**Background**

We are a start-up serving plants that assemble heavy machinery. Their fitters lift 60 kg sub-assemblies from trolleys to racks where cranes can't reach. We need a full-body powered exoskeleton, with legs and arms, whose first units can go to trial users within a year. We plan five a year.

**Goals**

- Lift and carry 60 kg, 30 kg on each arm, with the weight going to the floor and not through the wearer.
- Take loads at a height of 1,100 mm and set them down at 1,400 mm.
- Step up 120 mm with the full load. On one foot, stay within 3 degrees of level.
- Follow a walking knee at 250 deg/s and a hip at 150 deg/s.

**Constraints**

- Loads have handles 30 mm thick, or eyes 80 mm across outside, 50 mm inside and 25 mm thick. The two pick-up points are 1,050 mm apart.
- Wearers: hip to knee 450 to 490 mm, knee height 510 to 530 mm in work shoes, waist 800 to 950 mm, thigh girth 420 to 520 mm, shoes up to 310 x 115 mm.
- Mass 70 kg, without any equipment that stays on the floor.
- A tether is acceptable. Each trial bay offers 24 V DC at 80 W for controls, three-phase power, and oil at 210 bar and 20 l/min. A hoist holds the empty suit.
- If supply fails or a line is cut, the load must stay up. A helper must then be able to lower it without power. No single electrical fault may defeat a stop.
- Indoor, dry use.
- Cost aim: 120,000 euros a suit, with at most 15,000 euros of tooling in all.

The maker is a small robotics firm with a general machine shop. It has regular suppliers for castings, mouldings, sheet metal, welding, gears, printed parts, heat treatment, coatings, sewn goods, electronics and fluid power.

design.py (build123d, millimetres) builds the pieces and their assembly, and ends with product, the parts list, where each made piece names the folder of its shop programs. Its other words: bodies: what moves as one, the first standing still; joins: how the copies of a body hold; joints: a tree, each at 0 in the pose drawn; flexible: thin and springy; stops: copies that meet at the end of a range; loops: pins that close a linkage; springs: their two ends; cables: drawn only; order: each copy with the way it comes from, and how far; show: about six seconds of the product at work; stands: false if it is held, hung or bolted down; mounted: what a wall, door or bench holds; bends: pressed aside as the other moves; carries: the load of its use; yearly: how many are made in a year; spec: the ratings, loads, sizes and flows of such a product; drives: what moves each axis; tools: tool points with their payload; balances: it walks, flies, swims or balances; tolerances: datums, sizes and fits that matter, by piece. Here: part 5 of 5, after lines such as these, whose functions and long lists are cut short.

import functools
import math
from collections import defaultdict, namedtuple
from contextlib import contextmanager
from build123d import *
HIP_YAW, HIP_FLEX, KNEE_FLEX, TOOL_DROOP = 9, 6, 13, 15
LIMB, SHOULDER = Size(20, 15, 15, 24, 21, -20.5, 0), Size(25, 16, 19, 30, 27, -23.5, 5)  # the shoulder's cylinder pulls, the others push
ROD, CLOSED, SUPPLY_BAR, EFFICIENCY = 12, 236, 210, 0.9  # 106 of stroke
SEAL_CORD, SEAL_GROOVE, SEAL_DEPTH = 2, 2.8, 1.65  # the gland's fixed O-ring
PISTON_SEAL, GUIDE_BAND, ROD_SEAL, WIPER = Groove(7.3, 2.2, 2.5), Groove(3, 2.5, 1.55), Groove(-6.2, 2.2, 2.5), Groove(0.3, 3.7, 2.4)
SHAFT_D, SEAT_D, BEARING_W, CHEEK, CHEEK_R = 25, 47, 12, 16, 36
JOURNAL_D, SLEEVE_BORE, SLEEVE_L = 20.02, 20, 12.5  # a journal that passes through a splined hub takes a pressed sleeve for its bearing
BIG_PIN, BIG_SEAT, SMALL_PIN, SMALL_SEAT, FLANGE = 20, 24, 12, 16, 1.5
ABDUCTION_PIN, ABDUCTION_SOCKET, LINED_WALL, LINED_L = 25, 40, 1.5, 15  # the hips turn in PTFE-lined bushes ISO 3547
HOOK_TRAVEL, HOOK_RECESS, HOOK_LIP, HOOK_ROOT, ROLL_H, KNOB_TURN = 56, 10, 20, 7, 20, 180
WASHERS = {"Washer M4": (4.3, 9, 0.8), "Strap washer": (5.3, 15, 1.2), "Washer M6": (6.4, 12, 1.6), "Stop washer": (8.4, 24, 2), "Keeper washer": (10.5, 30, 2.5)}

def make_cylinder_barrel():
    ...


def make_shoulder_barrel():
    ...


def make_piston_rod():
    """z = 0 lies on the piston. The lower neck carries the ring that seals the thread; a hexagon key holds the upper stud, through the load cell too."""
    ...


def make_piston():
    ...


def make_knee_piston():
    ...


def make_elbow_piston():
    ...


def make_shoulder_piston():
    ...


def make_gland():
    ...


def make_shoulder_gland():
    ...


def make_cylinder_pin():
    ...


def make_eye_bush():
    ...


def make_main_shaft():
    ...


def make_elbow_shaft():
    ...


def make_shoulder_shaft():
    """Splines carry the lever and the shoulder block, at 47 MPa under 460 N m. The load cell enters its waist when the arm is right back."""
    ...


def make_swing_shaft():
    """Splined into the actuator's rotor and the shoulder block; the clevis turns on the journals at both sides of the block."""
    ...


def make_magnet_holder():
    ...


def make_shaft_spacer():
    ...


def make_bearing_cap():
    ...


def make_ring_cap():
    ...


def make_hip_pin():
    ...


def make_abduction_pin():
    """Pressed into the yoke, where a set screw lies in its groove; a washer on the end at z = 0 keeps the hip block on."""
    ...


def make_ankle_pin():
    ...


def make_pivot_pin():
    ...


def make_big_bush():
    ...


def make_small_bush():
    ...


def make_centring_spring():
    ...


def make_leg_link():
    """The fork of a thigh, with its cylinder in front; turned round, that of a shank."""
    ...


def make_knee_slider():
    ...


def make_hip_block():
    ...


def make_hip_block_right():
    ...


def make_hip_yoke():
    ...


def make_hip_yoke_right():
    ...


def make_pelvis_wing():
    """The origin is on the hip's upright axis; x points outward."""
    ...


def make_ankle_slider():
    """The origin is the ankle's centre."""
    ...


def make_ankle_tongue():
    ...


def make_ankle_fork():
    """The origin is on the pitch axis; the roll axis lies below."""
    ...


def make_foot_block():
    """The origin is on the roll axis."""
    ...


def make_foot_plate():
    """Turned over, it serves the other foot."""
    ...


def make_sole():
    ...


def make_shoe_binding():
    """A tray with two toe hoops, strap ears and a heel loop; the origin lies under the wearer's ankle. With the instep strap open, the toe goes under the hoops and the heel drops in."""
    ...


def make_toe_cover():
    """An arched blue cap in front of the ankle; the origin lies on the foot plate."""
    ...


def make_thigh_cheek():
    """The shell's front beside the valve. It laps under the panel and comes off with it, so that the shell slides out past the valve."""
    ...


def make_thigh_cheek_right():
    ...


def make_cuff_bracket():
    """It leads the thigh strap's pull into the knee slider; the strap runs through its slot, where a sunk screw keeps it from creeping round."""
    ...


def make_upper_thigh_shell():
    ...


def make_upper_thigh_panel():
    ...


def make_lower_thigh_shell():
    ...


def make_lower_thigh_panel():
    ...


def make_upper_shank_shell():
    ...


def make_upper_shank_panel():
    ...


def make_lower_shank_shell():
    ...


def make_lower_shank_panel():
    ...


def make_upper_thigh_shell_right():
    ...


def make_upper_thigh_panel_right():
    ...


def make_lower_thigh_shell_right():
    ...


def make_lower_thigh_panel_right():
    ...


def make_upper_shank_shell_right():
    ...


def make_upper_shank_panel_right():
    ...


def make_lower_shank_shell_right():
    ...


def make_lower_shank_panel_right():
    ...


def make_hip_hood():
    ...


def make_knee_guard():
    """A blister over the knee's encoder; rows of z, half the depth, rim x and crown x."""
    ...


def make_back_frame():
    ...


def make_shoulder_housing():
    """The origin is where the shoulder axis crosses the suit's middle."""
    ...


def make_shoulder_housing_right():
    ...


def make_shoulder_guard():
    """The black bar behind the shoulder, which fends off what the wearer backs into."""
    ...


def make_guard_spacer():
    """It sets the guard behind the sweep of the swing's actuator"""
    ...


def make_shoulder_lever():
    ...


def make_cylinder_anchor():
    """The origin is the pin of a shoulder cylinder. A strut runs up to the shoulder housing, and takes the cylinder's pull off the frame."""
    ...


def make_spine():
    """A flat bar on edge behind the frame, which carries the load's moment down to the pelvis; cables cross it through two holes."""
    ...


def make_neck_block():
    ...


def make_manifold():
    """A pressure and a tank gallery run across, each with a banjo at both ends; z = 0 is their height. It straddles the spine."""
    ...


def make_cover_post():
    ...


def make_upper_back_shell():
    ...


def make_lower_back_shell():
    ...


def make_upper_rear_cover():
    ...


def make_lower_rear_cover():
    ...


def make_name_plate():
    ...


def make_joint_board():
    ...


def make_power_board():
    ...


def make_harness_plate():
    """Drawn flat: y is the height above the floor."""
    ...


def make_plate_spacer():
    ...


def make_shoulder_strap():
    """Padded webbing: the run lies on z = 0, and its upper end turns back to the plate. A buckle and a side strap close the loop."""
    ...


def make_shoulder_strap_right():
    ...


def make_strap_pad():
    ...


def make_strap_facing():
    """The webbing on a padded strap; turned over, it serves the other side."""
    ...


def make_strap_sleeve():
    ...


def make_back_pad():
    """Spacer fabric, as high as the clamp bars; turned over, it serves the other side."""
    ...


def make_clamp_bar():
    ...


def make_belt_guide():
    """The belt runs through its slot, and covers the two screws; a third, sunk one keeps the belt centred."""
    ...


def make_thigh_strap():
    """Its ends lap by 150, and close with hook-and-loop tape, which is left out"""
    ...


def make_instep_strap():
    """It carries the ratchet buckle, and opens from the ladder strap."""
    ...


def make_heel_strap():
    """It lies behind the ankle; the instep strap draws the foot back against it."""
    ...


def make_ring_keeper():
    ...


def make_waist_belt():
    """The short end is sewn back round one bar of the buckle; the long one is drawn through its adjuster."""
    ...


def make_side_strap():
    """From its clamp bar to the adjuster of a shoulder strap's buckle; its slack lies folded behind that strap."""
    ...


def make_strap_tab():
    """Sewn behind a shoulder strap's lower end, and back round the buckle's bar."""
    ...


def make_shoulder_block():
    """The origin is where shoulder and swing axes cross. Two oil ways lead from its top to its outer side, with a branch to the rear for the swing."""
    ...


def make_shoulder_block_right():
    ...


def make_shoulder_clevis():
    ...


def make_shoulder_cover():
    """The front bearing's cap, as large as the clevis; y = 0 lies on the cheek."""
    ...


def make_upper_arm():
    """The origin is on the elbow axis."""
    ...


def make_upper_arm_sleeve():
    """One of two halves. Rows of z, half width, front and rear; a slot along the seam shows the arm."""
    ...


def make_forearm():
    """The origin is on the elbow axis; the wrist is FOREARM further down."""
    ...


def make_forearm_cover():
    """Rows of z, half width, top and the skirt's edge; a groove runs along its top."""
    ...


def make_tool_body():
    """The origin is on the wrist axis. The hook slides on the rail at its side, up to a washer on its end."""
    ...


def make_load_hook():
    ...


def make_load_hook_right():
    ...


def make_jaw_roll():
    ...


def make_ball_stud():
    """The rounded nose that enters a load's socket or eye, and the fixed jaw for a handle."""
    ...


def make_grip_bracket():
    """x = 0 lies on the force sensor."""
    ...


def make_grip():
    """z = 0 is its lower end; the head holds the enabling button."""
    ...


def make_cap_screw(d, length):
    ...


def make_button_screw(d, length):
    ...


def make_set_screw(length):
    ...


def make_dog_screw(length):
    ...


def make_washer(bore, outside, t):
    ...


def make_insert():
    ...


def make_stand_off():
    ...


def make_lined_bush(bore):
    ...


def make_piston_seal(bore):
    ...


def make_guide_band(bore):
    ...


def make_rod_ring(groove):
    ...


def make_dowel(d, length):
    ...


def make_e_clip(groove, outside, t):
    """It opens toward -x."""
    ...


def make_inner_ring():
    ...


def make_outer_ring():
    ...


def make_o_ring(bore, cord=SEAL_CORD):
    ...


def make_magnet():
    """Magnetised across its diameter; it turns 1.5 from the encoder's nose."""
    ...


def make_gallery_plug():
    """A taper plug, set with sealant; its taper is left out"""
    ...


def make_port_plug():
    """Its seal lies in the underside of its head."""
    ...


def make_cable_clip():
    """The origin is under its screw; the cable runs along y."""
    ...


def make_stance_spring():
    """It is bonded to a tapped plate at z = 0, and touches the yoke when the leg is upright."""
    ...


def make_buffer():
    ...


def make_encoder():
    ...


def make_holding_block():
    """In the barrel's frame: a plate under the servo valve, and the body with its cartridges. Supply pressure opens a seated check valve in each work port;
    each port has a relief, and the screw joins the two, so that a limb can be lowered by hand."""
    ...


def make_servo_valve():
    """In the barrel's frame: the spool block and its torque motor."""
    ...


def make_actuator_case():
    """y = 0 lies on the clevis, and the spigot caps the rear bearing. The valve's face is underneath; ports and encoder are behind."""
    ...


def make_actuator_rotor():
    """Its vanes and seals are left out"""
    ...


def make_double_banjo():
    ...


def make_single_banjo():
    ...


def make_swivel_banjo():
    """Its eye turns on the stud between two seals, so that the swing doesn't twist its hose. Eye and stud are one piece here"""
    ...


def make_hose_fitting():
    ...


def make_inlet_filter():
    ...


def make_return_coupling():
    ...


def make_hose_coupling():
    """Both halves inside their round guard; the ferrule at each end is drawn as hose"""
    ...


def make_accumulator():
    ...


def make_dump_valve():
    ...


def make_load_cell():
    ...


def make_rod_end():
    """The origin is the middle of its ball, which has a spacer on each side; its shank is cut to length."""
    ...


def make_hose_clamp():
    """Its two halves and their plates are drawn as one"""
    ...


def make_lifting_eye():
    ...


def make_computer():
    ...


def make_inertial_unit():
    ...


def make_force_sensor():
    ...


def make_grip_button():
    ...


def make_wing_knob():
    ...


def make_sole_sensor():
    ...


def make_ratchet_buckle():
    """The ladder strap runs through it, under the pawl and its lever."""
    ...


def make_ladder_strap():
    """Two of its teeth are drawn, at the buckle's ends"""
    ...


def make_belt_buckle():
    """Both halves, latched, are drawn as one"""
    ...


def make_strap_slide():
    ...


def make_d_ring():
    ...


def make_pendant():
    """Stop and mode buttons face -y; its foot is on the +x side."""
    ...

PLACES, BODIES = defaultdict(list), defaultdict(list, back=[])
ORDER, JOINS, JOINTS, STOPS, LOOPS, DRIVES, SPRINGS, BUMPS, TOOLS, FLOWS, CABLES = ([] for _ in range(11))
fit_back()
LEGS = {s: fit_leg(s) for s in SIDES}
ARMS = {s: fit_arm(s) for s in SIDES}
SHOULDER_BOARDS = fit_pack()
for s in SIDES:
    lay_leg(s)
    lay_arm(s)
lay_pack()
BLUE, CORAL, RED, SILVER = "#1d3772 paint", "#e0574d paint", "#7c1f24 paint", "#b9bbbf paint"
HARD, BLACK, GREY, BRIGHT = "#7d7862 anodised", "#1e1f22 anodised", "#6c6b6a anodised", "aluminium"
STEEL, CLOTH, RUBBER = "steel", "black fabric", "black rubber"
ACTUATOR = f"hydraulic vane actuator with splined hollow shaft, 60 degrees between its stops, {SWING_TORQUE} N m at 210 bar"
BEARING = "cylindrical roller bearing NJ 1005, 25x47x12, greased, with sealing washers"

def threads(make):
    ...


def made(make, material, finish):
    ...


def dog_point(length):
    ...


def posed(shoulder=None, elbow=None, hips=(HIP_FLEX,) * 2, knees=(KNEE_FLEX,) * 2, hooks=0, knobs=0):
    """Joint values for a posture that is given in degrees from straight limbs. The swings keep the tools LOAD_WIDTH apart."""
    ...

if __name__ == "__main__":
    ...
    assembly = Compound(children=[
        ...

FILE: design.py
        *[place * make_shoulder_lever() for place in PLACES["Shoulder lever"]],  # Shoulder lever
        *[place * make_cylinder_anchor() for place in PLACES["Cylinder anchor"]],  # Cylinder anchor
        *[place * make_ball_stud() for place in PLACES["Ball stud"]],  # Ball stud
        *[place * make_spine() for place in PLACES["Spine"]],  # Spine
        *[place * make_cover_post() for place in PLACES["Cover post"]],  # Cover post
        *[place * make_ankle_fork() for place in PLACES["Ankle fork"]],  # Ankle fork
        *[place * make_upper_arm() for place in PLACES["Upper arm"]],  # Upper arm
        *[place * make_forearm() for place in PLACES["Forearm"]],  # Forearm
        *[place * make_back_frame() for place in PLACES["Back frame"]],  # Back frame
        *[place * make_hip_block() for place in PLACES["Hip block"]],  # Hip block
        *[place * make_hip_block_right() for place in PLACES["Hip block right"]],  # Hip block right
        *[place * make_cylinder_barrel() for place in PLACES["Cylinder barrel"]],  # Cylinder barrel
        *[place * make_shoulder_barrel() for place in PLACES["Shoulder barrel"]],  # Shoulder barrel
        *[place * make_tool_body() for place in PLACES["Tool body"]],  # Tool body
        *[place * make_load_hook() for place in PLACES["Load hook"]],  # Load hook
        *[place * make_load_hook_right() for place in PLACES["Load hook right"]],  # Load hook right
        *[place * make_jaw_roll() for place in PLACES["Jaw roll"]],  # Jaw roll
        *[place * make_cuff_bracket() for place in PLACES["Cuff bracket"]],  # Cuff bracket
        *[place * make_clamp_bar() for place in PLACES["Clamp bar"]],  # Clamp bar
        *[place * make_pelvis_wing() for place in PLACES["Pelvis wing"]],  # Pelvis wing
        *[place * make_shoulder_housing() for place in PLACES["Shoulder housing"]],  # Shoulder housing
        *[place * make_shoulder_housing_right() for place in PLACES["Shoulder housing right"]],  # Shoulder housing right
        *[place * make_shoulder_block() for place in PLACES["Shoulder block"]],  # Shoulder block
        *[place * make_shoulder_block_right() for place in PLACES["Shoulder block right"]],  # Shoulder block right
        *[place * make_shoulder_clevis() for place in PLACES["Shoulder clevis"]],  # Shoulder clevis
        *[place * make_shoulder_cover() for place in PLACES["Shoulder cover"]],  # Shoulder cover
        *[place * make_grip_bracket() for place in PLACES["Grip bracket"]],  # Grip bracket
        *[place * make_shoulder_guard() for place in PLACES["Shoulder guard"]],  # Shoulder guard
        *[place * make_guard_spacer() for place in PLACES["Guard spacer"]],  # Guard spacer
        *[place * make_bearing_cap() for place in PLACES["Bearing cap"]],  # Bearing cap
        *[place * make_ring_cap() for place in PLACES["Ring cap"]],  # Ring cap
        *[place * make_neck_block() for place in PLACES["Neck block"]],  # Neck block
        *[place * make_manifold() for place in PLACES["Manifold"]],  # Manifold
        *[place * make_plate_spacer() for place in PLACES["Plate spacer"]],  # Plate spacer
        *[place * make_shaft_spacer() for place in PLACES["Shaft spacer"]],  # Shaft spacer
        *[place * make_magnet_holder() for place in PLACES["Magnet holder"]],  # Magnet holder
        *[place * make_grip() for place in PLACES["Grip"]],  # Grip
        *[place * make_harness_plate() for place in PLACES["Harness plate"]],  # Harness plate
        *[place * make_main_shaft() for place in PLACES["Main shaft"]],  # Main shaft
        *[place * make_elbow_shaft() for place in PLACES["Elbow shaft"]],  # Elbow shaft
        *[place * make_shoulder_shaft() for place in PLACES["Shoulder shaft"]],  # Shoulder shaft
        *[place * make_swing_shaft() for place in PLACES["Swing shaft"]],  # Swing shaft
        *[place * make_cylinder_pin() for place in PLACES["Cylinder pin"]],  # Cylinder pin
        *[place * make_pivot_pin() for place in PLACES["Pivot pin"]],  # Pivot pin
        *[place * make_hip_pin() for place in PLACES["Hip pin"]],  # Hip pin
        *[place * make_abduction_pin() for place in PLACES["Abduction pin"]],  # Abduction pin
        *[place * make_ankle_pin() for place in PLACES["Ankle pin"]],  # Ankle pin
        *[place * make_piston_rod() for place in PLACES["Piston rod"]],  # Piston rod
        *[place * make_piston() for place in PLACES["Piston"]],  # Piston
        *[place * make_knee_piston() for place in PLACES["Knee piston"]],  # Knee piston
        *[place * make_elbow_piston() for place in PLACES["Elbow piston"]],  # Elbow piston
        *[place * make_gland() for place in PLACES["Gland"]],  # Gland
        *[place * make_shoulder_piston() for place in PLACES["Shoulder piston"]],  # Shoulder piston
        *[place * make_shoulder_gland() for place in PLACES["Shoulder gland"]],  # Shoulder gland
        *[place * make_eye_bush() for place in PLACES["Eye bush"]],  # Eye bush
        *[place * make_big_bush() for place in PLACES["Big bush"]],  # Big bush
        *[place * make_small_bush() for place in PLACES["Small bush"]],  # Small bush
        *[place * make_centring_spring() for place in PLACES["Centring spring"]],  # Centring spring
        *[place * make_upper_thigh_shell() for place in PLACES["Upper thigh shell"]],  # Upper thigh shell
        *[place * make_upper_thigh_shell_right() for place in PLACES["Upper thigh shell right"]],  # Upper thigh shell right
        *[place * make_upper_shank_shell() for place in PLACES["Upper shank shell"]],  # Upper shank shell
        *[place * make_upper_shank_shell_right() for place in PLACES["Upper shank shell right"]],  # Upper shank shell right
        *[place * make_lower_thigh_shell() for place in PLACES["Lower thigh shell"]],  # Lower thigh shell
        *[place * make_lower_thigh_shell_right() for place in PLACES["Lower thigh shell right"]],  # Lower thigh shell right
        *[place * make_lower_shank_shell() for place in PLACES["Lower shank shell"]],  # Lower shank shell
        *[place * make_lower_shank_shell_right() for place in PLACES["Lower shank shell right"]],  # Lower shank shell right
        *[place * make_thigh_cheek() for place in PLACES["Thigh cheek"]],  # Thigh cheek
        *[place * make_thigh_cheek_right() for place in PLACES["Thigh cheek right"]],  # Thigh cheek right
        *[place * make_hip_hood() for place in PLACES["Hip hood"]],  # Hip hood
        *[place * make_knee_guard() for place in PLACES["Knee guard"]],  # Knee guard
        *[place * make_toe_cover() for place in PLACES["Toe cover"]],  # Toe cover
        *[place * make_upper_back_shell() for place in PLACES["Upper back shell"]],  # Upper back shell
        *[place * make_lower_back_shell() for place in PLACES["Lower back shell"]],  # Lower back shell
        *[place * make_upper_rear_cover() for place in PLACES["Upper rear cover"]],  # Upper rear cover
        *[place * make_lower_rear_cover() for place in PLACES["Lower rear cover"]],  # Lower rear cover
        *[place * make_upper_arm_sleeve() for place in PLACES["Upper arm sleeve"]],  # Upper arm sleeve
        *[place * make_forearm_cover() for place in PLACES["Forearm cover"]],  # Forearm cover
        *[place * make_upper_thigh_panel() for place in PLACES["Upper thigh panel"]],  # Upper thigh panel
        *[place * make_upper_thigh_panel_right() for place in PLACES["Upper thigh panel right"]],  # Upper thigh panel right
        *[place * make_upper_shank_panel() for place in PLACES["Upper shank panel"]],  # Upper shank panel
        *[place * make_upper_shank_panel_right() for place in PLACES["Upper shank panel right"]],  # Upper shank panel right
        *[place * make_lower_thigh_panel() for place in PLACES["Lower thigh panel"]],  # Lower thigh panel
        *[place * make_lower_thigh_panel_right() for place in PLACES["Lower thigh panel right"]],  # Lower thigh panel right
        *[place * make_lower_shank_panel() for place in PLACES["Lower shank panel"]],  # Lower shank panel
        *[place * make_lower_shank_panel_right() for place in PLACES["Lower shank panel right"]],  # Lower shank panel right
        *[place * make_shoe_binding() for place in PLACES["Shoe binding"]],  # Shoe binding
        *[place * make_belt_guide() for place in PLACES["Belt guide"]],  # Belt guide
        *[place * make_shoulder_strap() for place in PLACES["Shoulder strap"]],  # Shoulder strap
        *[place * make_shoulder_strap_right() for place in PLACES["Shoulder strap right"]],  # Shoulder strap right
        *[place * make_strap_pad() for place in PLACES["Strap pad"]],  # Strap pad
        *[place * make_strap_facing() for place in PLACES["Strap facing"]],  # Strap facing
        *[place * make_strap_sleeve() for place in PLACES["Strap sleeve"]],  # Strap sleeve
        *[place * make_strap_tab() for place in PLACES["Strap tab"]],  # Strap tab
        *[place * make_side_strap() for place in PLACES["Side strap"]],  # Side strap
        *[place * make_back_pad() for place in PLACES["Back pad"]],  # Back pad
        *[place * make_thigh_strap() for place in PLACES["Thigh strap"]],  # Thigh strap
        *[place * make_instep_strap() for place in PLACES["Instep strap"]],  # Instep strap
        *[place * make_heel_strap() for place in PLACES["Heel strap"]],  # Heel strap
        *[place * make_ring_keeper() for place in PLACES["Ring keeper"]],  # Ring keeper
        *[place * make_waist_belt() for place in PLACES["Waist belt"]],  # Waist belt
        *[place * make_sole() for place in PLACES["Sole"]],  # Sole
        *[place * make_name_plate() for place in PLACES["Name plate"]],  # Name plate
        *[place * make_joint_board() for place in PLACES["Joint board"]],  # Joint board
        *[place * make_power_board() for place in PLACES["Power board"]],  # Power board
        *[place * make_lined_bush(ABDUCTION_PIN) for place in PLACES["Abduction bush"]],  # Abduction bush
        *[place * make_accumulator() for place in PLACES["Accumulator"]],  # Accumulator
        *[place * make_actuator_case() for place in PLACES["Actuator case"]],  # Actuator case
        *[place * make_actuator_rotor() for place in PLACES["Actuator rotor"]],  # Actuator rotor
        *[place * make_belt_buckle() for place in PLACES["Belt buckle"]],  # Belt buckle
        *[place * make_buffer() for place in PLACES["Buffer"]],  # Buffer
        *[place * make_button_screw(4, 10) for place in PLACES["Button screw M4x10"]],  # Button screw M4x10
        *[place * make_button_screw(4, 12) for place in PLACES["Button screw M4x12"]],  # Button screw M4x12
        *[place * make_button_screw(4, 16) for place in PLACES["Button screw M4x16"]],  # Button screw M4x16
        *[place * make_button_screw(4, 8) for place in PLACES["Button screw M4x8"]],  # Button screw M4x8
        *[place * make_button_screw(5, 10) for place in PLACES["Button screw M5x10"]],  # Button screw M5x10
        *[place * make_button_screw(6, 16) for place in PLACES["Button screw M6x16"]],  # Button screw M6x16
        *[place * make_button_screw(6, 40) for place in PLACES["Button screw M6x40"]],  # Button screw M6x40
        *[place * make_button_screw(8, 16) for place in PLACES["Button screw M8x16"]],  # Button screw M8x16
        *[place * make_button_screw(8, 25) for place in PLACES["Button screw M8x25"]],  # Button screw M8x25
        *[place * make_cable_clip() for place in PLACES["Cable clip"]],  # Cable clip
        *[place * make_e_clip(8, 16, 1) for place in PLACES["Clip 8"]],  # Clip 8
        *[place * make_e_clip(9, 18.5, 1.1) for place in PLACES["Clip 9"]],  # Clip 9
        *[place * make_computer() for place in PLACES["Computer"]],  # Computer
        *[place * make_d_ring() for place in PLACES["D-ring"]],  # D-ring
        *[place * make_dog_screw(10) for place in PLACES["Dog screw M6x10"]],  # Dog screw M6x10
        *[place * make_dog_screw(12) for place in PLACES["Dog screw M6x12"]],  # Dog screw M6x12
        *[place * make_dog_screw(16) for place in PLACES["Dog screw M6x16"]],  # Dog screw M6x16
        *[place * make_dog_screw(20) for place in PLACES["Dog screw M6x20"]],  # Dog screw M6x20
        *[place * make_double_banjo() for place in PLACES["Double banjo"]],  # Double banjo
        *[place * make_dowel(8, 24) for place in PLACES["Dowel 8x24"]],  # Dowel 8x24
        *[place * make_dowel(8, 30) for place in PLACES["Dowel 8x30"]],  # Dowel 8x30
        *[place * make_dump_valve() for place in PLACES["Dump valve"]],  # Dump valve
        *[place * make_encoder() for place in PLACES["Encoder"]],  # Encoder
        *[place * make_force_sensor() for place in PLACES["Force sensor"]],  # Force sensor
        *[place * make_gallery_plug() for place in PLACES["Gallery plug"]],  # Gallery plug
        *[place * make_o_ring(LIMB.seat - 2 * SEAL_CORD) for place in PLACES["Gland seal"]],  # Gland seal
        *[place * make_grip_button() for place in PLACES["Grip button"]],  # Grip button
        *[place * make_guide_band(LIMB.bore) for place in PLACES["Guide band"]],  # Guide band
        *[place * make_holding_block() for place in PLACES["Holding block"]],  # Holding block
        *[place * make_hose_clamp() for place in PLACES["Hose clamp"]],  # Hose clamp
        *[place * make_hose_coupling() for place in PLACES["Hose coupling"]],  # Hose coupling
        *[place * make_hose_fitting() for place in PLACES["Hose fitting"]],  # Hose fitting
        *[place * make_inertial_unit() for place in PLACES["Inertial unit"]],  # Inertial unit
        *[place * make_inlet_filter() for place in PLACES["Inlet filter"]],  # Inlet filter
        *[place * make_inner_ring() for place in PLACES["Inner ring"]],  # Inner ring
        *[place * make_insert() for place in PLACES["Insert M5"]],  # Insert M5
        *[place * make_washer(SLEEVE_BORE, SHAFT_D, SLEEVE_L) for place in PLACES["Journal sleeve"]],  # Journal sleeve
        *[place * make_washer(*WASHERS["Keeper washer"]) for place in PLACES["Keeper washer"]],  # Keeper washer
        *[place * make_ladder_strap() for place in PLACES["Ladder strap"]],  # Ladder strap
        *[place * make_lifting_eye() for place in PLACES["Lifting eye"]],  # Lifting eye
        *[place * make_load_cell() for place in PLACES["Load cell"]],  # Load cell
        *[place * make_magnet() for place in PLACES["Magnet"]],  # Magnet
        *[place * make_o_ring(12, 1.5) for place in PLACES["Nose seal"]],  # Nose seal
        *[place * make_outer_ring() for place in PLACES["Outer ring"]],  # Outer ring
        *[place * make_pendant() for place in PLACES["Pendant"]],  # Pendant
        *[place * make_piston_seal(LIMB.bore) for place in PLACES["Piston seal"]],  # Piston seal
        *[place * make_port_plug() for place in PLACES["Port plug"]],  # Port plug
        *[place * make_ratchet_buckle() for place in PLACES["Ratchet buckle"]],  # Ratchet buckle
        *[place * make_return_coupling() for place in PLACES["Return coupling"]],  # Return coupling
        *[place * make_rod_end() for place in PLACES["Rod end"]],  # Rod end
        *[place * make_rod_ring(ROD_SEAL) for place in PLACES["Rod seal"]],  # Rod seal
        *[place * make_lined_bush(BIG_PIN) for place in PLACES["Rotation bush"]],  # Rotation bush
        *[place * make_cap_screw(10, 16) for place in PLACES["Screw M10x16"]],  # Screw M10x16
        *[place * make_cap_screw(3, 12) for place in PLACES["Screw M3x12"]],  # Screw M3x12
        *[place * make_cap_screw(3, 8) for place in PLACES["Screw M3x8"]],  # Screw M3x8
        *[place * make_cap_screw(4, 10) for place in PLACES["Screw M4x10"]],  # Screw M4x10
        *[place * make_cap_screw(4, 12) for place in PLACES["Screw M4x12"]],  # Screw M4x12
        *[place * make_cap_screw(4, 16) for place in PLACES["Screw M4x16"]],  # Screw M4x16
        *[place * make_cap_screw(4, 30) for place in PLACES["Screw M4x30"]],  # Screw M4x30

        *[place * make_cap_screw(4, 8) for place in PLACES["Screw M4x8"]],  # Screw M4x8
        *[place * make_cap_screw(5, 60) for place in PLACES["Screw M5x60"]],  # Screw M5x60
        *[place * make_cap_screw(6, 100) for place in PLACES["Screw M6x100"]],  # Screw M6x100
        *[place * make_cap_screw(6, 16) for place in PLACES["Screw M6x16"]],  # Screw M6x16
        *[place * make_cap_screw(6, 20) for place in PLACES["Screw M6x20"]],  # Screw M6x20
        *[place * make_cap_screw(6, 30) for place in PLACES["Screw M6x30"]],  # Screw M6x30
        *[place * make_cap_screw(6, 40) for place in PLACES["Screw M6x40"]],  # Screw M6x40
        *[place * make_cap_screw(6, 45) for place in PLACES["Screw M6x45"]],  # Screw M6x45
        *[place * make_cap_screw(6, 55) for place in PLACES["Screw M6x55"]],  # Screw M6x55
        *[place * make_cap_screw(6, 65) for place in PLACES["Screw M6x65"]],  # Screw M6x65
        *[place * make_cap_screw(8, 25) for place in PLACES["Screw M8x25"]],  # Screw M8x25
        *[place * make_cap_screw(8, 30) for place in PLACES["Screw M8x30"]],  # Screw M8x30
        *[place * make_cap_screw(8, 45) for place in PLACES["Screw M8x45"]],  # Screw M8x45
        *[place * make_cap_screw(8, 60) for place in PLACES["Screw M8x60"]],  # Screw M8x60
        *[place * make_servo_valve() for place in PLACES["Servo valve"]],  # Servo valve
        *[place * make_set_screw(12) for place in PLACES["Set screw M6x12"]],  # Set screw M6x12
        *[place * make_set_screw(16) for place in PLACES["Set screw M6x16"]],  # Set screw M6x16
        *[place * make_o_ring(SHOULDER.seat - 2 * SEAL_CORD) for place in PLACES["Shoulder gland seal"]],  # Shoulder gland seal
        *[place * make_guide_band(SHOULDER.bore) for place in PLACES["Shoulder guide band"]],  # Shoulder guide band
        *[place * make_piston_seal(SHOULDER.bore) for place in PLACES["Shoulder piston seal"]],  # Shoulder piston seal
        *[place * make_single_banjo() for place in PLACES["Single banjo"]],  # Single banjo
        *[place * make_sole_sensor() for place in PLACES["Sole sensor"]],  # Sole sensor
        *[place * make_stance_spring() for place in PLACES["Stance spring"]],  # Stance spring
        *[place * make_stand_off() for place in PLACES["Stand-off"]],  # Stand-off
        *[place * make_dowel(10, 22) for place in PLACES["Stop pin 10x22"]],  # Stop pin 10x22
        *[place * make_dowel(12, 26) for place in PLACES["Stop pin 12x26"]],  # Stop pin 12x26
        *[place * make_dowel(8, 18) for place in PLACES["Stop pin 8x18"]],  # Stop pin 8x18
        *[place * make_dowel(8, 20) for place in PLACES["Stop pin 8x20"]],  # Stop pin 8x20
        *[place * make_dowel(8, 26) for place in PLACES["Stop pin 8x26"]],  # Stop pin 8x26
        *[place * make_washer(*WASHERS["Stop washer"]) for place in PLACES["Stop washer"]],  # Stop washer
        *[place * make_strap_slide() for place in PLACES["Strap slide"]],  # Strap slide
        *[place * make_washer(*WASHERS["Strap washer"]) for place in PLACES["Strap washer"]],  # Strap washer
        *[place * make_o_ring(7.5, 1.5) for place in PLACES["Stud seal"]],  # Stud seal
        *[place * make_swivel_banjo() for place in PLACES["Swivel banjo"]],  # Swivel banjo
        *[place * make_washer(*WASHERS["Washer M4"]) for place in PLACES["Washer M4"]],  # Washer M4
        *[place * make_washer(*WASHERS["Washer M6"]) for place in PLACES["Washer M6"]],  # Washer M6
        *[place * make_wing_knob() for place in PLACES["Wing knob"]],  # Wing knob
        *[place * make_rod_ring(WIPER) for place in PLACES["Wiper"]],  # Wiper
    ])

product = {
    "name": "Hydraulic full-body lifting exoskeleton",
    "yearly": 5,
    "pieces": {
        "Leg link": made(make_leg_link, "aluminium 7075-T6", HARD),
        "Knee slider": made(make_knee_slider, "aluminium 7075-T6", HARD),
        "Ankle slider": made(make_ankle_slider, "aluminium 7075-T6", HARD),
        "Ankle tongue": made(make_ankle_tongue, "aluminium 7075-T6", HARD),
        "Foot block": made(make_foot_block, "aluminium 7075-T6", HARD),
        "Foot plate": made(make_foot_plate, "aluminium 7075-T6", HARD),
        "Hip yoke": made(make_hip_yoke, "aluminium 7075-T6", HARD),
        "Hip yoke right": made(make_hip_yoke_right, "aluminium 7075-T6", HARD),
        "Shoulder lever": made(make_shoulder_lever, "aluminium 7075-T6", HARD),
        "Cylinder anchor": made(make_cylinder_anchor, "aluminium 7075-T6", HARD),
        "Ball stud": made(make_ball_stud, "aluminium 7075-T6", HARD),
        "Spine": made(make_spine, "aluminium 7075-T6", BRIGHT),
        "Cover post": made(make_cover_post, "aluminium 7075-T6", BRIGHT),
        "Ankle fork": made(make_ankle_fork, "aluminium 7075-T6", BRIGHT),
        "Upper arm": made(make_upper_arm, "aluminium 7075-T6", BRIGHT),
        "Forearm": made(make_forearm, "aluminium 7075-T6", BRIGHT),
        "Back frame": made(make_back_frame, "aluminium 7075-T6", BLACK),
        "Hip block": made(make_hip_block, "aluminium 7075-T6", BLACK),
        "Hip block right": made(make_hip_block_right, "aluminium 7075-T6", BLACK),
        "Cylinder barrel": made(make_cylinder_barrel, "aluminium 7075-T6", BLACK),
        "Shoulder barrel": made(make_shoulder_barrel, "aluminium 7075-T6", BLACK),
        "Tool body": made(make_tool_body, "aluminium 7075-T6", BLACK),
        "Load hook": made(make_load_hook, "aluminium 7075-T6", BLACK),
        "Load hook right": made(make_load_hook_right, "aluminium 7075-T6", BLACK),
        "Jaw roll": made(make_jaw_roll, "aluminium 7075-T6", BLACK),
        "Cuff bracket": made(make_cuff_bracket, "aluminium 7075-T6", BLACK),
        "Clamp bar": made(make_clamp_bar, "aluminium 7075-T6", BLACK),
        "Pelvis wing": made(make_pelvis_wing, "aluminium 7075-T6", RED),
        "Shoulder housing": made(make_shoulder_housing, "aluminium 7075-T6", BLUE),
        "Shoulder housing right": made(make_shoulder_housing_right, "aluminium 7075-T6", BLUE),
        "Shoulder block": made(make_shoulder_block, "aluminium 7075-T6", BLUE),
        "Shoulder block right": made(make_shoulder_block_right, "aluminium 7075-T6", BLUE),
        "Shoulder clevis": made(make_shoulder_clevis, "aluminium 7075-T6", BLUE),
        "Shoulder cover": made(make_shoulder_cover, "aluminium 6061-T6", BLUE),
        "Grip bracket": made(make_grip_bracket, "aluminium 6061-T6", BLACK),
        "Shoulder guard": made(make_shoulder_guard, "aluminium 6061-T6", BLACK),
        "Guard spacer": made(make_guard_spacer, "aluminium 6061-T6", BLACK),
        "Bearing cap": made(make_bearing_cap, "aluminium 6061-T6", BLACK),
        "Ring cap": made(make_ring_cap, "aluminium 6061-T6", BLACK),
        "Neck block": made(make_neck_block, "aluminium 6061-T6", BRIGHT),
        "Manifold": made(make_manifold, "aluminium 6061-T6", BRIGHT),
        "Plate spacer": made(make_plate_spacer, "aluminium 6061-T6", BRIGHT),
        "Shaft spacer": made(make_shaft_spacer, "aluminium 6061-T6", BRIGHT),
        "Magnet holder": made(make_magnet_holder, "aluminium 6061-T6", BRIGHT),
        "Grip": made(make_grip, "aluminium 6061-T6", BRIGHT),
        "Harness plate": made(make_harness_plate, "aluminium 5052-H32", GREY),
        "Main shaft": made(make_main_shaft, "alloy steel 42CrMo4", STEEL),
        "Elbow shaft": made(make_elbow_shaft, "alloy steel 42CrMo4", STEEL),
        "Shoulder shaft": made(make_shoulder_shaft, "alloy steel 42CrMo4", STEEL),
        "Swing shaft": made(make_swing_shaft, "alloy steel 42CrMo4", STEEL),
        "Cylinder pin": made(make_cylinder_pin, "alloy steel 42CrMo4", STEEL),
        "Pivot pin": made(make_pivot_pin, "alloy steel 42CrMo4", STEEL),
        "Hip pin": made(make_hip_pin, "alloy steel 42CrMo4", STEEL),
        "Abduction pin": made(make_abduction_pin, "alloy steel 42CrMo4", STEEL),
        "Ankle pin": made(make_ankle_pin, "alloy steel 42CrMo4", STEEL),
        "Piston rod": made(make_piston_rod, "alloy steel 42CrMo4", "chrome"),
        "Piston": made(make_piston, "phosphor bronze", "bronze"),
        "Knee piston": made(make_knee_piston, "phosphor bronze", "bronze"),
        "Elbow piston": made(make_elbow_piston, "phosphor bronze", "bronze"),
        "Gland": made(make_gland, "phosphor bronze", "bronze"),
        "Shoulder piston": made(make_shoulder_piston, "phosphor bronze", "bronze"),
        "Shoulder gland": made(make_shoulder_gland, "phosphor bronze", "bronze"),
        "Eye bush": made(make_eye_bush, "phosphor bronze", "bronze"),
        "Big bush": made(make_big_bush, "phosphor bronze", "bronze"),
        "Small bush": made(make_small_bush, "phosphor bronze", "bronze"),
        "Centring spring": made(make_centring_spring, "spring steel", STEEL),
        "Upper thigh shell": made(make_upper_thigh_shell, "PA12", BLUE),
        "Upper thigh shell right": made(make_upper_thigh_shell_right, "PA12", BLUE),
        "Upper shank shell": made(make_upper_shank_shell, "PA12", BLUE),
        "Upper shank shell right": made(make_upper_shank_shell_right, "PA12", BLUE),
        "Lower thigh shell": made(make_lower_thigh_shell, "PA12", BLUE),
        "Lower thigh shell right": made(make_lower_thigh_shell_right, "PA12", BLUE),
        "Lower shank shell": made(make_lower_shank_shell, "PA12", BLUE),
        "Lower shank shell right": made(make_lower_shank_shell_right, "PA12", BLUE),
        "Thigh cheek": made(make_thigh_cheek, "PA12", BLUE),
        "Thigh cheek right": made(make_thigh_cheek_right, "PA12", BLUE),
        "Hip hood": made(make_hip_hood, "PA12", BLUE),
        "Knee guard": made(make_knee_guard, "PA12", BLUE),
        "Toe cover": made(make_toe_cover, "PA12", BLUE),
        "Upper back shell": made(make_upper_back_shell, "PA12", BLUE),
        "Lower back shell": made(make_lower_back_shell, "PA12", BLUE),
        "Upper rear cover": made(make_upper_rear_cover, "PA12", BLUE),
        "Lower rear cover": made(make_lower_rear_cover, "PA12", BLUE),
        "Upper arm sleeve": made(make_upper_arm_sleeve, "PA12", BLUE),
        "Forearm cover": made(make_forearm_cover, "PA12", BLUE),
        "Upper thigh panel": made(make_upper_thigh_panel, "PA12", CORAL),
        "Upper thigh panel right": made(make_upper_thigh_panel_right, "PA12", CORAL),
        "Upper shank panel": made(make_upper_shank_panel, "PA12", CORAL),
        "Upper shank panel right": made(make_upper_shank_panel_right, "PA12", CORAL),
        "Lower thigh panel": made(make_lower_thigh_panel, "PA12", CORAL),
        "Lower thigh panel right": made(make_lower_thigh_panel_right, "PA12", CORAL),
        "Lower shank panel": made(make_lower_shank_panel, "PA12", CORAL),
        "Lower shank panel right": made(make_lower_shank_panel_right, "PA12", CORAL),
        "Shoe binding": made(make_shoe_binding, "PA12", SILVER),
        "Belt guide": made(make_belt_guide, "PA12", "black paint"),
        "Shoulder strap": made(make_shoulder_strap, "fabric", CLOTH),
        "Shoulder strap right": made(make_shoulder_strap_right, "fabric", CLOTH),
        "Strap pad": made(make_strap_pad, "fabric", CLOTH),
        "Strap facing": made(make_strap_facing, "fabric", CLOTH),
        "Strap sleeve": made(make_strap_sleeve, "fabric", CLOTH),
        "Strap tab": made(make_strap_tab, "fabric", CLOTH),
        "Side strap": made(make_side_strap, "fabric", CLOTH),
        "Back pad": made(make_back_pad, "fabric", CLOTH),
        "Thigh strap": made(make_thigh_strap, "fabric", CLOTH),
        "Instep strap": made(make_instep_strap, "fabric", CLOTH),
        "Heel strap": made(make_heel_strap, "fabric", CLOTH),
        "Ring keeper": made(make_ring_keeper, "fabric", CLOTH),
        "Waist belt": made(make_waist_belt, "fabric", CLOTH),
        "Sole": made(make_sole, "rubber", RUBBER),
        "Name plate": made(make_name_plate, "acrylic", "white plastic"),
        "Joint board": made(make_joint_board, "FR4", "green"),
        "Power board": made(make_power_board, "FR4", "green"),
        "Abduction bush": {"bought": "PTFE-lined flanged bush ISO 3547, 25x28x16.5", "finish": "bronze", "material": "bronze", "grams": 20},
        "Accumulator": {"bought": "diaphragm accumulator 0.075 l, 250 bar, stud ISO 6149 M16x1.5", "finish": "black paint", "material": "steel", "grams": 700, "threads": threads(make_accumulator)},
        "Actuator case": {"bought": ACTUATOR, "finish": BLACK, "material": "aluminium", "grams": 720, "threads": threads(make_actuator_case)},
        "Actuator rotor": {"bought": ACTUATOR, "finish": STEEL, "material": "steel", "grams": 230},
        "Belt buckle": {"bought": "side-release buckle with adjuster, 50 mm", "finish": "black plastic", "material": "acetal", "grams": 30},
        "Buffer": {"bought": "polyurethane spring 12 x 26, 90 Shore A", "finish": RUBBER, "material": "rubber", "grams": 4},
        "Button screw M4x10": {"bought": "ISO7380 M4x10"},
        "Button screw M4x12": {"bought": "ISO7380 M4x12"},
        "Button screw M4x16": {"bought": "ISO7380 M4x16"},
        "Button screw M4x8": {"bought": "ISO7380 M4x8"},
        "Button screw M5x10": {"bought": "ISO7380 M5x10"},
        "Button screw M6x16": {"bought": "ISO7380 M6x16"},
        "Button screw M6x40": {"bought": "ISO7380 M6x40"},
        "Button screw M8x16": {"bought": "ISO7380 M8x16"},
        "Button screw M8x25": {"bought": "ISO7380 M8x25"},
        "Cable clip": {"bought": "rubber-lined P-clip DIN 3016, 8 mm", "finish": "zinc steel", "material": "steel", "grams": 5},
        "Clip 8": {"bought": "DIN6799 8"},
        "Clip 9": {"bought": "DIN6799 9"},
        "Computer": {"bought": "fanless real-time computer with four CAN ports, 24 V 15 W", "finish": BLACK, "material": "aluminium", "grams": 480},
        "D-ring": {"bought": "D-ring with bar, 50 mm", "finish": "stainless steel", "material": "stainless steel", "grams": 40},
        "Dog screw M6x10": dog_point(10),
        "Dog screw M6x12": dog_point(12),
        "Dog screw M6x16": dog_point(16),
        "Dog screw M6x20": dog_point(20),
        "Double banjo": {"bought": "double banjo M10x1 with bolt, for DN4 hose", "finish": "zinc steel", "material": "steel", "grams": 40, "threads": threads(make_double_banjo)},
        "Dowel 8x24": {"bought": "hardened dowel ISO 8734 8x24", "finish": STEEL, "material": "steel"},
        "Dowel 8x30": {"bought": "hardened dowel ISO 8734 8x30", "finish": STEEL, "material": "steel"},
        "Dump valve": {"bought": "solenoid cartridge valve 2/2 for cavity ISO 7789-18-01, seated, open without current, 24 V 0.5 A", "finish": "black plastic", "material": "steel", "grams": 200, "threads": threads(make_dump_valve)},
        "Encoder": {"bought": "absolute magnetic encoder 36 mm, 14 bit, SSI over RS-422, 5 V", "finish": "black plastic", "material": "aluminium", "grams": 40},
        "Force sensor": {"bought": "three-axis force sensor 500 N, CAN, 24 V", "finish": "stainless steel", "material": "aluminium", "grams": 60, "threads": threads(make_force_sensor)},
        "Gallery plug": {"bought": "socket taper plug DIN 906 R1/4", "finish": STEEL, "material": "steel", "grams": 8, "threads": threads(make_gallery_plug)},
        "Gland seal": {"bought": "ORING 17x2", "material": "rubber NBR"},
        "Grip button": {"bought": "push button M12 x 0.75, 24 V", "finish": "#6fb2e6 plastic", "material": "plastic", "grams": 5, "threads": threads(make_grip_button)},
        "Guide band": {"bought": "split guide band ISO 10766 for a 20 mm bore, 2.5 wide", "finish": "brown plastic", "material": "PTFE", "grams": 1, "flexible": True},
        "Holding block": {"bought": "load-holding sandwich block ISO 10372-01: two pilot-operated check valves, two 250 bar reliefs, lowering screw", "finish": BLACK, "material": "aluminium", "grams": 210},
        "Hose clamp": {"bought": "twin hose clamp DIN 3015-3, size 1, 9 mm", "finish": BRIGHT, "material": "aluminium", "grams": 75},
        "Hose coupling": {"bought": "quick coupling DN8 in a rubber guard, 210 bar", "finish": "blackened steel", "material": "steel", "grams": 120},
        "Hose fitting": {"bought": "swivel hose fitting M10x1, DN4", "finish": "zinc steel", "material": "steel", "grams": 40, "threads": threads(make_hose_fitting)},
        "Inertial unit": {"bought": "inertial measurement unit, USB, 5 V", "finish": "#d9701e paint", "material": "aluminium", "grams": 25},
        "Inlet filter": {"bought": "in-line pressure filter 5 um with coupling, stud ISO 6149 M16x1.5, 210 bar", "finish": "zinc steel", "material": "steel", "grams": 190, "threads": threads(make_inlet_filter)},
        "Inner ring": {"bought": BEARING, "finish": STEEL, "material": "steel", "grams": 30},
        "Insert M5": {"bought": "INSERT M5x7"},
        "Journal sleeve": {"bought": "hardened and ground sleeve LR 20x25x12.5", "finish": STEEL, "material": "steel", "grams": 17},
        "Keeper washer": {"bought": "large washer ISO 7093 for M10", "finish": "zinc steel", "material": "steel", "grams": 12},
        "Ladder strap": {"bought": "toothed ladder strap 20 mm, for the ratchet buckle", "finish": "black plastic", "material": "TPU", "grams": 10},
        "Lifting eye": {"bought": "lifting eye DIN 580 M12", "finish": "zinc steel", "material": "steel", "grams": 180, "threads": threads(make_lifting_eye)},
        "Load cell": {"bought": "in-line load cell 10 kN, M10, with amplifier, 5 V", "finish": "stainless steel", "material": "stainless steel", "grams": 35, "threads": threads(make_load_cell)},
        "Magnet": {"bought": "MAGNET 6x3"},
        "Nose seal": {"bought": "ORING 12x1.5", "material": "rubber NBR"},
        "Outer ring": {"bought": BEARING, "finish": STEEL, "material": "steel", "grams": 55},
        "Pendant": {"bought": "pendant with two-channel stop button and three keys, 24 V", "finish": "light grey plastic", "material": "ABS", "grams": 140, "threads": threads(make_pendant)},
        "Piston seal": {"bought": "piston seal ISO 7425-1 20x15x2.2, PTFE glide ring on an NBR energiser, 400 bar", "finish": RUBBER, "material": "rubber NBR", "grams": 1},
        "Port plug": {"bought": "screw plug M5 with captive seal, 250 bar", "finish": STEEL, "material": "steel", "grams": 2, "threads": threads(make_port_plug)},
        "Ratchet buckle": {"bought": "ratchet buckle 24 mm", "finish": "#2f7fc4 paint", "material": "aluminium", "grams": 20, "threads": threads(make_ratchet_buckle)},
        "Return coupling": {"bought": "quick coupling DN8, stud ISO 6149 M16x1.5", "finish": "zinc steel", "material": "steel", "grams": 90, "threads": threads(make_return_coupling)},
        "Rod end": {"bought": "rod end M10 with spacers and lock nut, ISO 12240-4", "finish": "stainless steel", "material": "steel", "grams": 65, "threads": threads(make_rod_end)},
        "Rod seal": {"bought": "rod seal ISO 7425-2 12x17x2.2, stepped PTFE ring on an NBR energiser, 400 bar", "finish": RUBBER, "material": "rubber NBR", "grams": 1},
        "Rotation bush": {"bought": "PTFE-lined flanged bush ISO 3547, 20x23x16.5", "finish": "bronze", "material": "bronze", "grams": 16},
        "Screw M10x16": {"bought": "ISO4762 M10x16"},
        "Screw M3x12": {"bought": "ISO4762 M3x12"},
        "Screw M3x8": {"bought": "ISO4762 M3x8"},
        "Screw M4x10": {"bought": "ISO4762 M4x10"},
        "Screw M4x12": {"bought": "ISO4762 M4x12"},
        "Screw M4x16": {"bought": "ISO4762 M4x16"},
        "Screw M4x30": {"bought": "ISO4762 M4x30"},
        "Screw M4x8": {"bought": "ISO4762 M4x8"},
        "Screw M5x60": {"bought": "ISO4762 M5x60"},
        "Screw M6x100": {"bought": "ISO4762 M6x100"},
        "Screw M6x16": {"bought": "ISO4762 M6x16"},
        "Screw M6x20": {"bought": "ISO4762 M6x20"},
        "Screw M6x30": {"bought": "ISO4762 M6x30"},
        "Screw M6x40": {"bought": "ISO4762 M6x40"},
        "Screw M6x45": {"bought": "ISO4762 M6x45"},
        "Screw M6x55": {"bought": "ISO4762 M6x55"},
        "Screw M6x65": {"bought": "ISO4762 M6x65"},
        "Screw M8x25": {"bought": "ISO4762 M8x25"},
        "Screw M8x30": {"bought": "ISO4762 M8x30"},
        "Screw M8x45": {"bought": "ISO4762 M8x45"},
        "Screw M8x60": {"bought": "ISO4762 M8x60"},
        "Servo valve": {"bought": "servo valve ISO 10372-01, 210 bar, 7 l/min, 24 V 0.1 A", "finish": BLACK, "material": "steel", "grams": 190},
        "Set screw M6x12": {"bought": "ISO4026 M6x12"},
        "Set screw M6x16": {"bought": "ISO4026 M6x16"},
        "Shoulder gland seal": {"bought": "ORING 23x2", "material": "rubber NBR"},
        "Shoulder guide band": {"bought": "split guide band ISO 10766 for a 25 mm bore, 2.5 wide", "finish": "brown plastic", "material": "PTFE", "grams": 1, "flexible": True},
        "Shoulder piston seal": {"bought": "piston seal ISO 7425-1 25x20x2.2, PTFE glide ring on an NBR energiser, 400 bar", "finish": RUBBER, "material": "rubber NBR", "grams": 1},
        "Single banjo": {"bought": "banjo M10x1 with bolt, for DN4 hose", "finish": "zinc steel", "material": "steel", "grams": 32, "threads": threads(make_single_banjo)},
        "Sole sensor": {"bought": "pressure-sensing insole with heel and toe zones, resistive, 3.3 V", "finish": "dark grey plastic", "material": "PET", "grams": 25},
        "Stance spring": {"bought": "polyurethane buffer 50 x 40, 90 Shore A, 1700 N/mm, tapped M8", "finish": RUBBER, "material": "rubber", "grams": 110, "threads": threads(make_stance_spring)},
        "Stand-off": {"bought": "hexagon stand-off M3x15, male and female", "finish": "brass", "material": "brass", "grams": 3, "threads": threads(make_stand_off)},
        "Stop pin 10x22": {"bought": "hardened pull dowel ISO 8735 10x22", "finish": STEEL, "material": "steel"},
        "Stop pin 12x26": {"bought": "hardened pull dowel ISO 8735 12x26", "finish": STEEL, "material": "steel"},
        "Stop pin 8x18": {"bought": "hardened pull dowel ISO 8735 8x18", "finish": STEEL, "material": "steel"},
        "Stop pin 8x20": {"bought": "hardened pull dowel ISO 8735 8x20", "finish": STEEL, "material": "steel"},
        "Stop pin 8x26": {"bought": "hardened pull dowel ISO 8735 8x26", "finish": STEEL, "material": "steel"},
        "Stop washer": {"bought": "large washer ISO 7093 for M8", "finish": "zinc steel", "material": "steel", "grams": 6},
        "Strap slide": {"bought": "webbing slide 50 mm", "finish": "stainless steel", "material": "stainless steel", "grams": 30},
        "Strap washer": {"bought": "large washer ISO 7093 for M5", "finish": "zinc steel", "material": "steel", "grams": 2},
        "Stud seal": {"bought": "ORING 7.5x1.5", "material": "rubber NBR"},
        "Swivel banjo": {"bought": "live swivel banjo M10x1, pressure-balanced, 350 bar, for DN4 hose", "finish": "zinc steel", "material": "steel", "grams": 45, "threads": threads(make_swivel_banjo)},
        "Washer M4": {"bought": "ISO7089 M4"},
        "Washer M6": {"bought": "ISO7089 M6"},
        "Wing knob": {"bought": "wing screw M8x16", "finish": "black plastic", "material": "steel", "grams": 25, "threads": threads(make_wing_knob)},
        "Wiper": {"bought": "double-lip rod wiper 12x16.8x3.7", "finish": RUBBER, "material": "rubber NBR", "grams": 1},
    },
    "bodies": dict(BODIES),
    # Screws in metal, set screws, studs and glands go in with thread locker; banjos and fittings have their own seal rings, which are left out
    "joins": JOINS,
    "joints": JOINTS,
    "stops": STOPS,
    "loops": LOOPS,
    "springs": SPRINGS,
    "bends": BUMPS,
    "drives": DRIVES,
    "tools": TOOLS,
    # Spine and wings are screwed to the frame while their dowel holes are drilled and reamed through both, and stay with it as a marked set.
    "tolerances": {"together": [["Back frame", "Spine"], ["Back frame", "Pelvis wing"]]},
    "carries": [{"on": [tool["on"] for tool in TOOLS], "newtons": 10 * sum(tool["payload_kg"] for tool in TOOLS)}],
    # Oil: 210 bar from a floor pump with its own relief valve, through filter, accumulator and manifold to each servo valve; one hose pair a limb.
    #     Under each servo valve a holding block seats both work ports when the supply falls, relieves them at 250 bar, and has a screw to lower the limb by hand.
    # 24 V, 3.3 A: the white cable to the power board, fuse F1; it feeds the computer (0.7 A) and, by the four bus cables, the joint boards.
    # Safe 24 V, 1.5 A: behind the force-guided relays K1 and K2 in series. Each coil runs through one channel of the pendant's stop button and its own enable output;
    #     the computer reads both relays' break contacts and the valve rail before it enables. It feeds the dump valve (0.5 A, its own lead), the pump's contactor
    #     (the white cable's third core) and, through a diode, the ten valve drivers. Without it the pump stops, the oil is dumped and the holding blocks seat.
    # 5 V, 0.15 A: a regulator on each joint board, for its encoder (SSI over RS-422) and load cell (ADC); 3.3 V for its controller and the sole's heel and toe zones or the grip button.
    # Each servo valve (0.1 A) has a bridge on its joint's board; the swings' boards stand on the shoulders'. The grips' force sensors hang on the arms' CAN buses.
    # The computer holds a swing at 30 degrees or more while the hand passes the hip. The inertial unit has a USB lead to it. There is no fan.
    # Leads are tied to the links on both sides of each joint; ties and plugs are left out, and the floor leads end short of pump and supply
    "cables": CABLES,
    "order": ORDER,
    "balances": True,
    # Without its wearer it hangs by its eye on a gantry's chain.
    "stands": False,
    "mounted": ["Lifting eye-1"],
    "show": [
        {"move": posed(knobs=KNOB_TURN), "seconds": 0.2},
        {"move": posed(35, 20, hooks=HOOK_TRAVEL, knobs=KNOB_TURN), "seconds": 0.9},
        {"move": posed(35, 20, knobs=KNOB_TURN), "seconds": 0.4},
        {"move": posed(35, 20), "seconds": 0.2},
        {"move": posed(30, 58), "seconds": 0.5},
        {"move": posed(28, 85), "seconds": 0.5},
        {"move": posed(28, 85, (68, HIP_FLEX), (85, KNEE_FLEX)), "seconds": 0.8},
        {"move": posed(28, 85, (HIP_FLEX, 68), (KNEE_FLEX, 85)), "seconds": 1},
        {"move": posed(58, 62), "seconds": 0.6},
        {"move": posed(88, 35), "seconds": 0.6},
        {"move": posed(), "seconds": 1},
    ],
    "spec": {"grams": 70000, "volts": 24, "watts": 80, "flows": FLOWS, "loads": [{"in": name, "bar": SUPPLY_BAR} for name in ("Cylinder barrel-1", "Shoulder barrel-1", "Manifold-1")]},
}
